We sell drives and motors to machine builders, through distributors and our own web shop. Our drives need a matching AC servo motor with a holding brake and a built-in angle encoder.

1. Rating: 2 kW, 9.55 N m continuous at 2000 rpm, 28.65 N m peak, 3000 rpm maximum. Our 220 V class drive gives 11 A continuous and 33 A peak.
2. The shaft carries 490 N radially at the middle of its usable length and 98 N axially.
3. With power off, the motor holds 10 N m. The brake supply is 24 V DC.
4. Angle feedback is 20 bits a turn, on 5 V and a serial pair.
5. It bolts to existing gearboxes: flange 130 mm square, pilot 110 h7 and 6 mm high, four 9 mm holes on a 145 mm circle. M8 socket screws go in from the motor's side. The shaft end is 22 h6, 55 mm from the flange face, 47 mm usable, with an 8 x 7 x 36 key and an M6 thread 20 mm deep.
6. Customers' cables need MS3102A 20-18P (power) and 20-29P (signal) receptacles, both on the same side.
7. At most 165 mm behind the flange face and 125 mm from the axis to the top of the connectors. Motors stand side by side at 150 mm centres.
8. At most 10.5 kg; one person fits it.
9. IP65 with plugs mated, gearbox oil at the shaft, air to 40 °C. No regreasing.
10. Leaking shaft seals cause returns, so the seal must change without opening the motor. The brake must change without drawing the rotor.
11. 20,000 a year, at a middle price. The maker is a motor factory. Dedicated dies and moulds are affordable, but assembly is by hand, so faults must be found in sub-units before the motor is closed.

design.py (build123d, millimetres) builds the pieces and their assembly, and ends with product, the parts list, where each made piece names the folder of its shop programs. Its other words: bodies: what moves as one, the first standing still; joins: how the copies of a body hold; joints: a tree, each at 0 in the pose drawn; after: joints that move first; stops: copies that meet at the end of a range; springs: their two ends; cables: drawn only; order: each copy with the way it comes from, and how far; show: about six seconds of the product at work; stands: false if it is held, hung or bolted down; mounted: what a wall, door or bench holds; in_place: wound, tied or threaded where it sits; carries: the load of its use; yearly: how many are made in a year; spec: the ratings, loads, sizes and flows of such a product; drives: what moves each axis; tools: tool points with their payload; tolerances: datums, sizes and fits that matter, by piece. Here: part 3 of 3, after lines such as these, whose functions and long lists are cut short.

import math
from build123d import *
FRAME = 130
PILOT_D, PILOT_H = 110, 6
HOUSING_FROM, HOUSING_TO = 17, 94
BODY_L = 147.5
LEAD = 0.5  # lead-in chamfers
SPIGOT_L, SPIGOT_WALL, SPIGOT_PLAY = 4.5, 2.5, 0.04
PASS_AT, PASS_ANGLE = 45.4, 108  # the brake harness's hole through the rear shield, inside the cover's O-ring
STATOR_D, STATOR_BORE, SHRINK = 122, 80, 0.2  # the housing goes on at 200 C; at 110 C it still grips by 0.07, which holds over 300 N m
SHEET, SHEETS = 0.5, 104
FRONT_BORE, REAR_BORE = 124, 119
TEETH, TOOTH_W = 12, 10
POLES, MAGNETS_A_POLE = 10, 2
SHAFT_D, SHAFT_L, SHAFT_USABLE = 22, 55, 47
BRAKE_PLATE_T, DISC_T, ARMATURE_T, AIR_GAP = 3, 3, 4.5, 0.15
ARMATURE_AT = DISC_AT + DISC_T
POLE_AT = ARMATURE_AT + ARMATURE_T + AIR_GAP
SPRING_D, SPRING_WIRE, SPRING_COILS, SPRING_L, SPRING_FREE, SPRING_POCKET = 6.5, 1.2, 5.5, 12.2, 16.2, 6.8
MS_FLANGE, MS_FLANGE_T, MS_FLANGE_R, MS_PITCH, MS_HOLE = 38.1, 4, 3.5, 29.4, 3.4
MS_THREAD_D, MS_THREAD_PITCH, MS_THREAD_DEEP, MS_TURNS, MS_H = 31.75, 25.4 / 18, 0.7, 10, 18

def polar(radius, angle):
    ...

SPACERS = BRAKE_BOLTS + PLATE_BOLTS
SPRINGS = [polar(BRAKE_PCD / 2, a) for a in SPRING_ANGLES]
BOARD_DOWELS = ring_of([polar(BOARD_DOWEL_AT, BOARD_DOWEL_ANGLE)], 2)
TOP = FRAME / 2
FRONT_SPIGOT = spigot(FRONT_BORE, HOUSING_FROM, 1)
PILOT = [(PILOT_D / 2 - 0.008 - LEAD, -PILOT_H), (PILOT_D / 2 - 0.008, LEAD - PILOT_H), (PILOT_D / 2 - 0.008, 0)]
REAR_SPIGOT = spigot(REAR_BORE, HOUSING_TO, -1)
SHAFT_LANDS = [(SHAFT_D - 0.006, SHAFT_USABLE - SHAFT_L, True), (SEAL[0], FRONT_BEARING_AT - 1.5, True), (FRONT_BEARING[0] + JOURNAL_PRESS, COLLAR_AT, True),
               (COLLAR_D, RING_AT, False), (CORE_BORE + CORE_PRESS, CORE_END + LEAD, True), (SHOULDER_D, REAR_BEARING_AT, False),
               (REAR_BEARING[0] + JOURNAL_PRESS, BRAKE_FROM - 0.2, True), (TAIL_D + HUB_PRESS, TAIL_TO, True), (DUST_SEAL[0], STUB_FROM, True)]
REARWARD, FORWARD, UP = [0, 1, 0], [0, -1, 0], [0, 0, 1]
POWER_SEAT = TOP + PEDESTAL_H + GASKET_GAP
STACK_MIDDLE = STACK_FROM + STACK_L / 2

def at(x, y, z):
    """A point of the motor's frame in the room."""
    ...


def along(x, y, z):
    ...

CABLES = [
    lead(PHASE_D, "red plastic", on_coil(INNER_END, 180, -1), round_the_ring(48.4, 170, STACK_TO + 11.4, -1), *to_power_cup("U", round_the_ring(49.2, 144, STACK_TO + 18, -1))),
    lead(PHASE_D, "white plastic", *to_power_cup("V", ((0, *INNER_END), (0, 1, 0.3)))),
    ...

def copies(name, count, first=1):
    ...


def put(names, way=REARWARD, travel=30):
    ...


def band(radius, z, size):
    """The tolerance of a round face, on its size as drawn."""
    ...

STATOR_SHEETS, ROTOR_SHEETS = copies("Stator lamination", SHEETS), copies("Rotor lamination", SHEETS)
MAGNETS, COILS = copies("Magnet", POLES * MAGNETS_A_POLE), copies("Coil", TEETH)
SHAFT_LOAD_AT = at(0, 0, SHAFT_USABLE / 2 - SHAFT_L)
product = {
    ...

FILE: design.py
    "joins": [
        *[[a, b, "glue"] for stack in (STATOR_SHEETS, ROTOR_SHEETS) for a, b in zip(stack, stack[1:])],  # bonding varnish
        *[[sheet, "Housing-1", "press"] for sheet in STATOR_SHEETS],  # the housing is heated and shrunk on
        *[[sheet, "Shaft-1", "press"] for sheet in ROTOR_SHEETS],
        ["Tooth insulator-1", STATOR_SHEETS[0], "glue"], ["Tooth insulator-2", STATOR_SHEETS[-1], "glue"],  # impregnating varnish
        *[[coil, ring, "glue"] for coil in COILS for ring in copies("Tooth insulator", 2)],
        *[[film, coil, "glue"] for name in ("Slot liner", "Phase separator") for film, coil in zip(copies(name, TEETH), COILS)],
        *[[m, ROTOR_SHEETS[0 if k < POLES else -1], "glue"] for k, m in enumerate(MAGNETS)],  # each is bonded to all the sheets under it
        ["Balance ring-1", ROTOR_SHEETS[0], "glue"], ["Balance ring-2", ROTOR_SHEETS[-1], "glue"],
        *[["Magnet wrap-1", m, "glue"] for m in MAGNETS],
        *[[part, "Shaft-1", "press"] for part in ("Balance ring-1", "Balance ring-2", "Front bearing inner-1", "Rear bearing inner-1", "Output key-1", "Hub key-1", "Brake hub-1")],
        ["Stator dowel-1", "Housing-1", "press"], *[[pin, "Encoder base-1", "press"] for pin in copies("Board dowel", len(BOARD_DOWELS))],
        ["Oil seal-1", "Front shield-1", "press"], ["Dust seal-1", "Encoder base-1", "press"], ["Lead sleeve-1", "Brake body-1", "press"], ["Harness sleeve-1", "Rear shield-1", "press"],
        ["Brake potting-1", "Brake body-1", "glue"], ["Coil wrap-1", "Brake potting-1", "glue"], ["Brake coil-1", "Coil wrap-1", "glue"], ["Brake socket-1", "Brake body-1", "glue"],
        ["Code disc-1", "Encoder hub-1", "glue"], ["Emitter-1", "Encoder base-1", "glue"], ["Emitter header-1", "Encoder base-1", "glue"], ["Grating mask-1", "Photodiode chip-1", "glue"],
        *[[part, "Encoder board-1", "solder"] for part in ("Photodiode chip-1", "Board socket-1", "Emitter socket-1")],
        ["Encoder plug-1", "Board socket-1", "press"], ["Brake plug-1", "Brake socket-1", "press"],  # they latch
        # Thread-locking sealant: on the screw that turns with the shaft, on those that the brake shakes, and on those that pass into the dry room
        ["Hub screw-1", "Shaft-1", "glue"], *[[screw, wall, "glue"] for name, wall in (("Brake screw", "Rear shield-1"), ("Plate screw", "Brake body-1")) for screw in copies(name, 3)],
        *[[screw, wall, "glue"] for name, wall in (("Pedestal screw", "Housing-1"), ("Receptacle screw", "Encoder cover-1")) for screw in copies(name, 4)],
        ["Rating label-1", "Housing-1", "glue"],
    ],
    "joints": [
        {"name": "brake", "type": "slide", "on": "frame", "moves": "armature", "at": at(0, 0, ARMATURE_AT), "axis": REARWARD, "range": [0, AIR_GAP]},
        {"name": "shaft", "type": "hinge", "on": "frame", "moves": "rotor", "at": at(0, 0, 0), "axis": FORWARD, "after": {"brake": AIR_GAP}},
    ],
    "stops": [{"joint": "brake", "at": 0, "between": ["Armature-1", "Friction disc-1"]}, {"joint": "brake", "at": AIR_GAP, "between": ["Armature-1", "Brake body-1"]}],
    "springs": [{"copy": f"Brake spring-{k + 1}", "from": ["armature", at(*p, POLE_AT - AIR_GAP)], "to": ["frame", at(*p, POLE_AT - AIR_GAP + SPRING_L)]} for k, p in enumerate(SPRINGS)],
    "drives": [{"joint": "shaft", "by": ["Stator lamination-50", "Magnet-1"], "rated": 9.55, "peak": 28.65, "speed": 18000, "brake": True}],
    "tools": [{"on": "Shaft-1", "at": SHAFT_LOAD_AT, "payload_kg": 50}],
    # Pilot 110 h7 and shaft end 22 h6; the spigots that line up the two bearings; the stator's shrink fit, where the housing's JS7 counts from the size that suits the batch's measured stacks
    "tolerances": {
        "Front shield": {"features": [band(PILOT[-1][0], -PILOT_H / 2, [-0.019, 0.016]), band(FRONT_SPIGOT[0][0], HOUSING_FROM + SPIGOT_L - 2 * LEAD, "js6")]},
        "Housing": {"features": [band(FRONT_BORE / 2, HOUSING_FROM + SPIGOT_L / 2, "JS7"), band(STATOR_D / 2, STACK_MIDDLE, "JS7"), band(REAR_BORE / 2, HOUSING_TO - SPIGOT_L / 2, "JS7")]},
        "Rear shield": {"features": [band(REAR_SPIGOT[0][0], HOUSING_TO - SPIGOT_L + 2 * LEAD, "js6")]},
        "Shaft": {"features": [band(SHAFT_LANDS[0][0] / 2, SHAFT_USABLE / 2 - SHAFT_L, [-0.007, 0.006])]},
        "Stator lamination": {"features": [band((STATOR_D + SHRINK) / 2, SHEET / 2, [-0.055, 0.055])]},
    },
    "cables": CABLES,
    "order": [
        {"group": "stator", "steps": [
            {"put": STATOR_SHEETS[:1]}, *[put(sheet, travel=5) for sheet in STATOR_SHEETS[1:]],
            put("Tooth insulator-1", FORWARD), put("Tooth insulator-2"), put(copies("Slot liner", TEETH), travel=70),
            {"put": COILS, "in_place": "wound"}, put(copies("Phase separator", TEETH), travel=70), put("Star splice-1", travel=10)]},

        # The shrink fit opens the housing's front spigot bore, so that is finished afterwards, true to the stator's bore
        {"group": "body", "steps": [{"put": ["Housing-1"]}, put("Stator dowel-1", UP, 10), put("@stator", FORWARD, 85)]},
        {"group": "core", "steps": [{"put": ROTOR_SHEETS[:1]}, *[put(sheet, travel=5) for sheet in ROTOR_SHEETS[1:]]]},
        {"group": "rear", "steps": [
            {"put": ["Rear shield-1"]}, put(["Rear bearing inner-1", "Rear bearing outer-1"], travel=35), put("Harness sleeve-1", travel=25), put("Rear O-ring-1", FORWARD, 20), put("Cover O-ring-1", travel=10)]},
        {"group": "coil", "steps": [{"put": ["Brake coil-1"]}, {"put": ["Coil wrap-1"], "in_place": "wound"}]},
        # The brake is built pole face up, with its disc on a centring mandrel
        {"group": "brake", "steps": [
            {"put": ["Brake body-1"]}, put("Lead sleeve-1", travel=10), put("@coil", FORWARD, 15), {"put": ["Brake potting-1"], "in_place": "poured"}, put("Brake socket-1", travel=5),
            put(copies("Brake spring", len(SPRINGS)), FORWARD, 15), put(copies("Brake spacer", len(SPACERS)), FORWARD, 15),
            put("Armature-1", FORWARD, 15), put("Friction disc-1", FORWARD, 10), put("Brake plate-1", FORWARD, 10), put(copies("Plate screw", 3), FORWARD, 25)]},
        {"group": "rotor", "steps": [
            {"put": ["Shaft-1"]}, put("Balance ring-1", travel=115), put("@core", travel=110), put("Balance ring-2", travel=60),
            put(MAGNETS[:POLES], travel=110), put(MAGNETS[POLES:], travel=85), {"put": ["Magnet wrap-1"], "in_place": "wound"},
            put(["Front bearing inner-1", "Front bearing outer-1"], FORWARD, 80), put("@rear", travel=55),
            {"put": ["Hub key-1"], "path": [[0, 0, 5], [0, 40, 0]]}, put("Brake hub-1", travel=40), {"put": ["Circlip-1"], "in_place": "opened"},
            put("@brake", travel=40), put(copies("Brake screw", 3), travel=45), put("Brake plug-1", along(*polar(1, PASS_ANGLE), 0), 10)]},
        {"group": "base", "steps": [
            {"put": ["Encoder base-1"]}, put("Dust seal-1", FORWARD, 10), put(copies("Board dowel", len(BOARD_DOWELS)), travel=10), put(["Emitter-1", "Emitter header-1"], travel=15)]},
        {"group": "disc", "steps": [{"put": ["Encoder hub-1"]}, put("Code disc-1", travel=5)]},
        {"group": "board", "steps": [
            {"put": ["Encoder board-1"]}, put(["Photodiode chip-1", "Emitter socket-1"], FORWARD, 5), put("Grating mask-1", FORWARD, 5), put("Board socket-1", travel=5)]},
        {"group": "cover", "steps": [
            {"put": ["Encoder cover-1"]}, put("Receptacle gasket-2", UP, 5), put(["Signal receptacle-1", "Signal insert-1", "Signal contacts-1"], UP, 20), put(copies("Receptacle screw", 4), UP, 35)]},
        {"put": ["Front shield-1"]}, put("Wave washer-1"), put("Front O-ring-1", travel=10), put("@body", travel=30), put(copies("Front screw", 4), FORWARD),
        # Against the magnets' pull, the ram holds the rear shield and a mandrel through the front shield holds the shaft's tip; the harness is led out of the window before the shield closes
        put("@rotor", travel=160), put(copies("Rear screw", 4), travel=50),
        # The disc is turned to the magnets' angle, with the rotor held by direct current, before its screw draws it onto the cone
        put("@base", travel=20), put(copies("Base screw", 3), travel=20), put("@disc", travel=15), put("Hub screw-1", travel=15),
        put("@board", travel=10), put("Encoder cap-1", travel=15), put(copies("Board screw", 3), travel=20), put("Encoder plug-1", UP, 50),
        put("@cover", travel=45), put(copies("Cover screw", 3), travel=55),
        put("Pedestal gasket-1", UP, 10), put("Earth lug-1", UP, 10), put("Earth washer-1", UP, 10), put("Lock washer-1", UP, 10), put("Earth screw-1", UP, 15), put("Pedestal-1", UP), put("Receptacle gasket-1", UP, 5),
        put(["Power receptacle-1", "Power insert-1", "Power contacts-1"], UP, 20), put(copies("Pedestal screw", 4), UP, 60),
        put("Oil seal-1", FORWARD, 60), put("Output key-1", UP, 10), put("Rating label-1", [1, 0, 0], 5),
    ],
    "show": [
        {"move": {"brake": AIR_GAP}, "seconds": 0.3},
        {"move": {"shaft": 90}, "seconds": 0.7}, {"move": {"shaft": 180}, "seconds": 0.7}, {"move": {"shaft": -90}, "seconds": 1.2},
        {"move": {"shaft": 1080}, "seconds": 2.8},
        {"move": {"brake": 0}, "seconds": 0.3},
    ],
    "carries": [{"on": ["Shaft-1"], "newtons": 490}, {"on": ["Shaft-1"], "newtons": 98, "way": REARWARD}],
    "stands": False,
    "mounted": ["Front shield-1"],
    "spec": {
        "size": [FRAME, BODY_L + SHAFT_L, TOP + POWER_SEAT + MS_FLANGE_T + MS_H], "grams": 9200,
        "mates": [["Front shield-1", "PCD 145"], ["Shaft-1", "M6"]],
        "volts": 220, "watts": 2000, "ip": 65,
        "loads": [{"on": "Shaft-1", "newtons": 490, "way": [0, 0, -1], "at": SHAFT_LOAD_AT}, {"joint": "shaft", "newton_metres": 28.65}],
    },
}
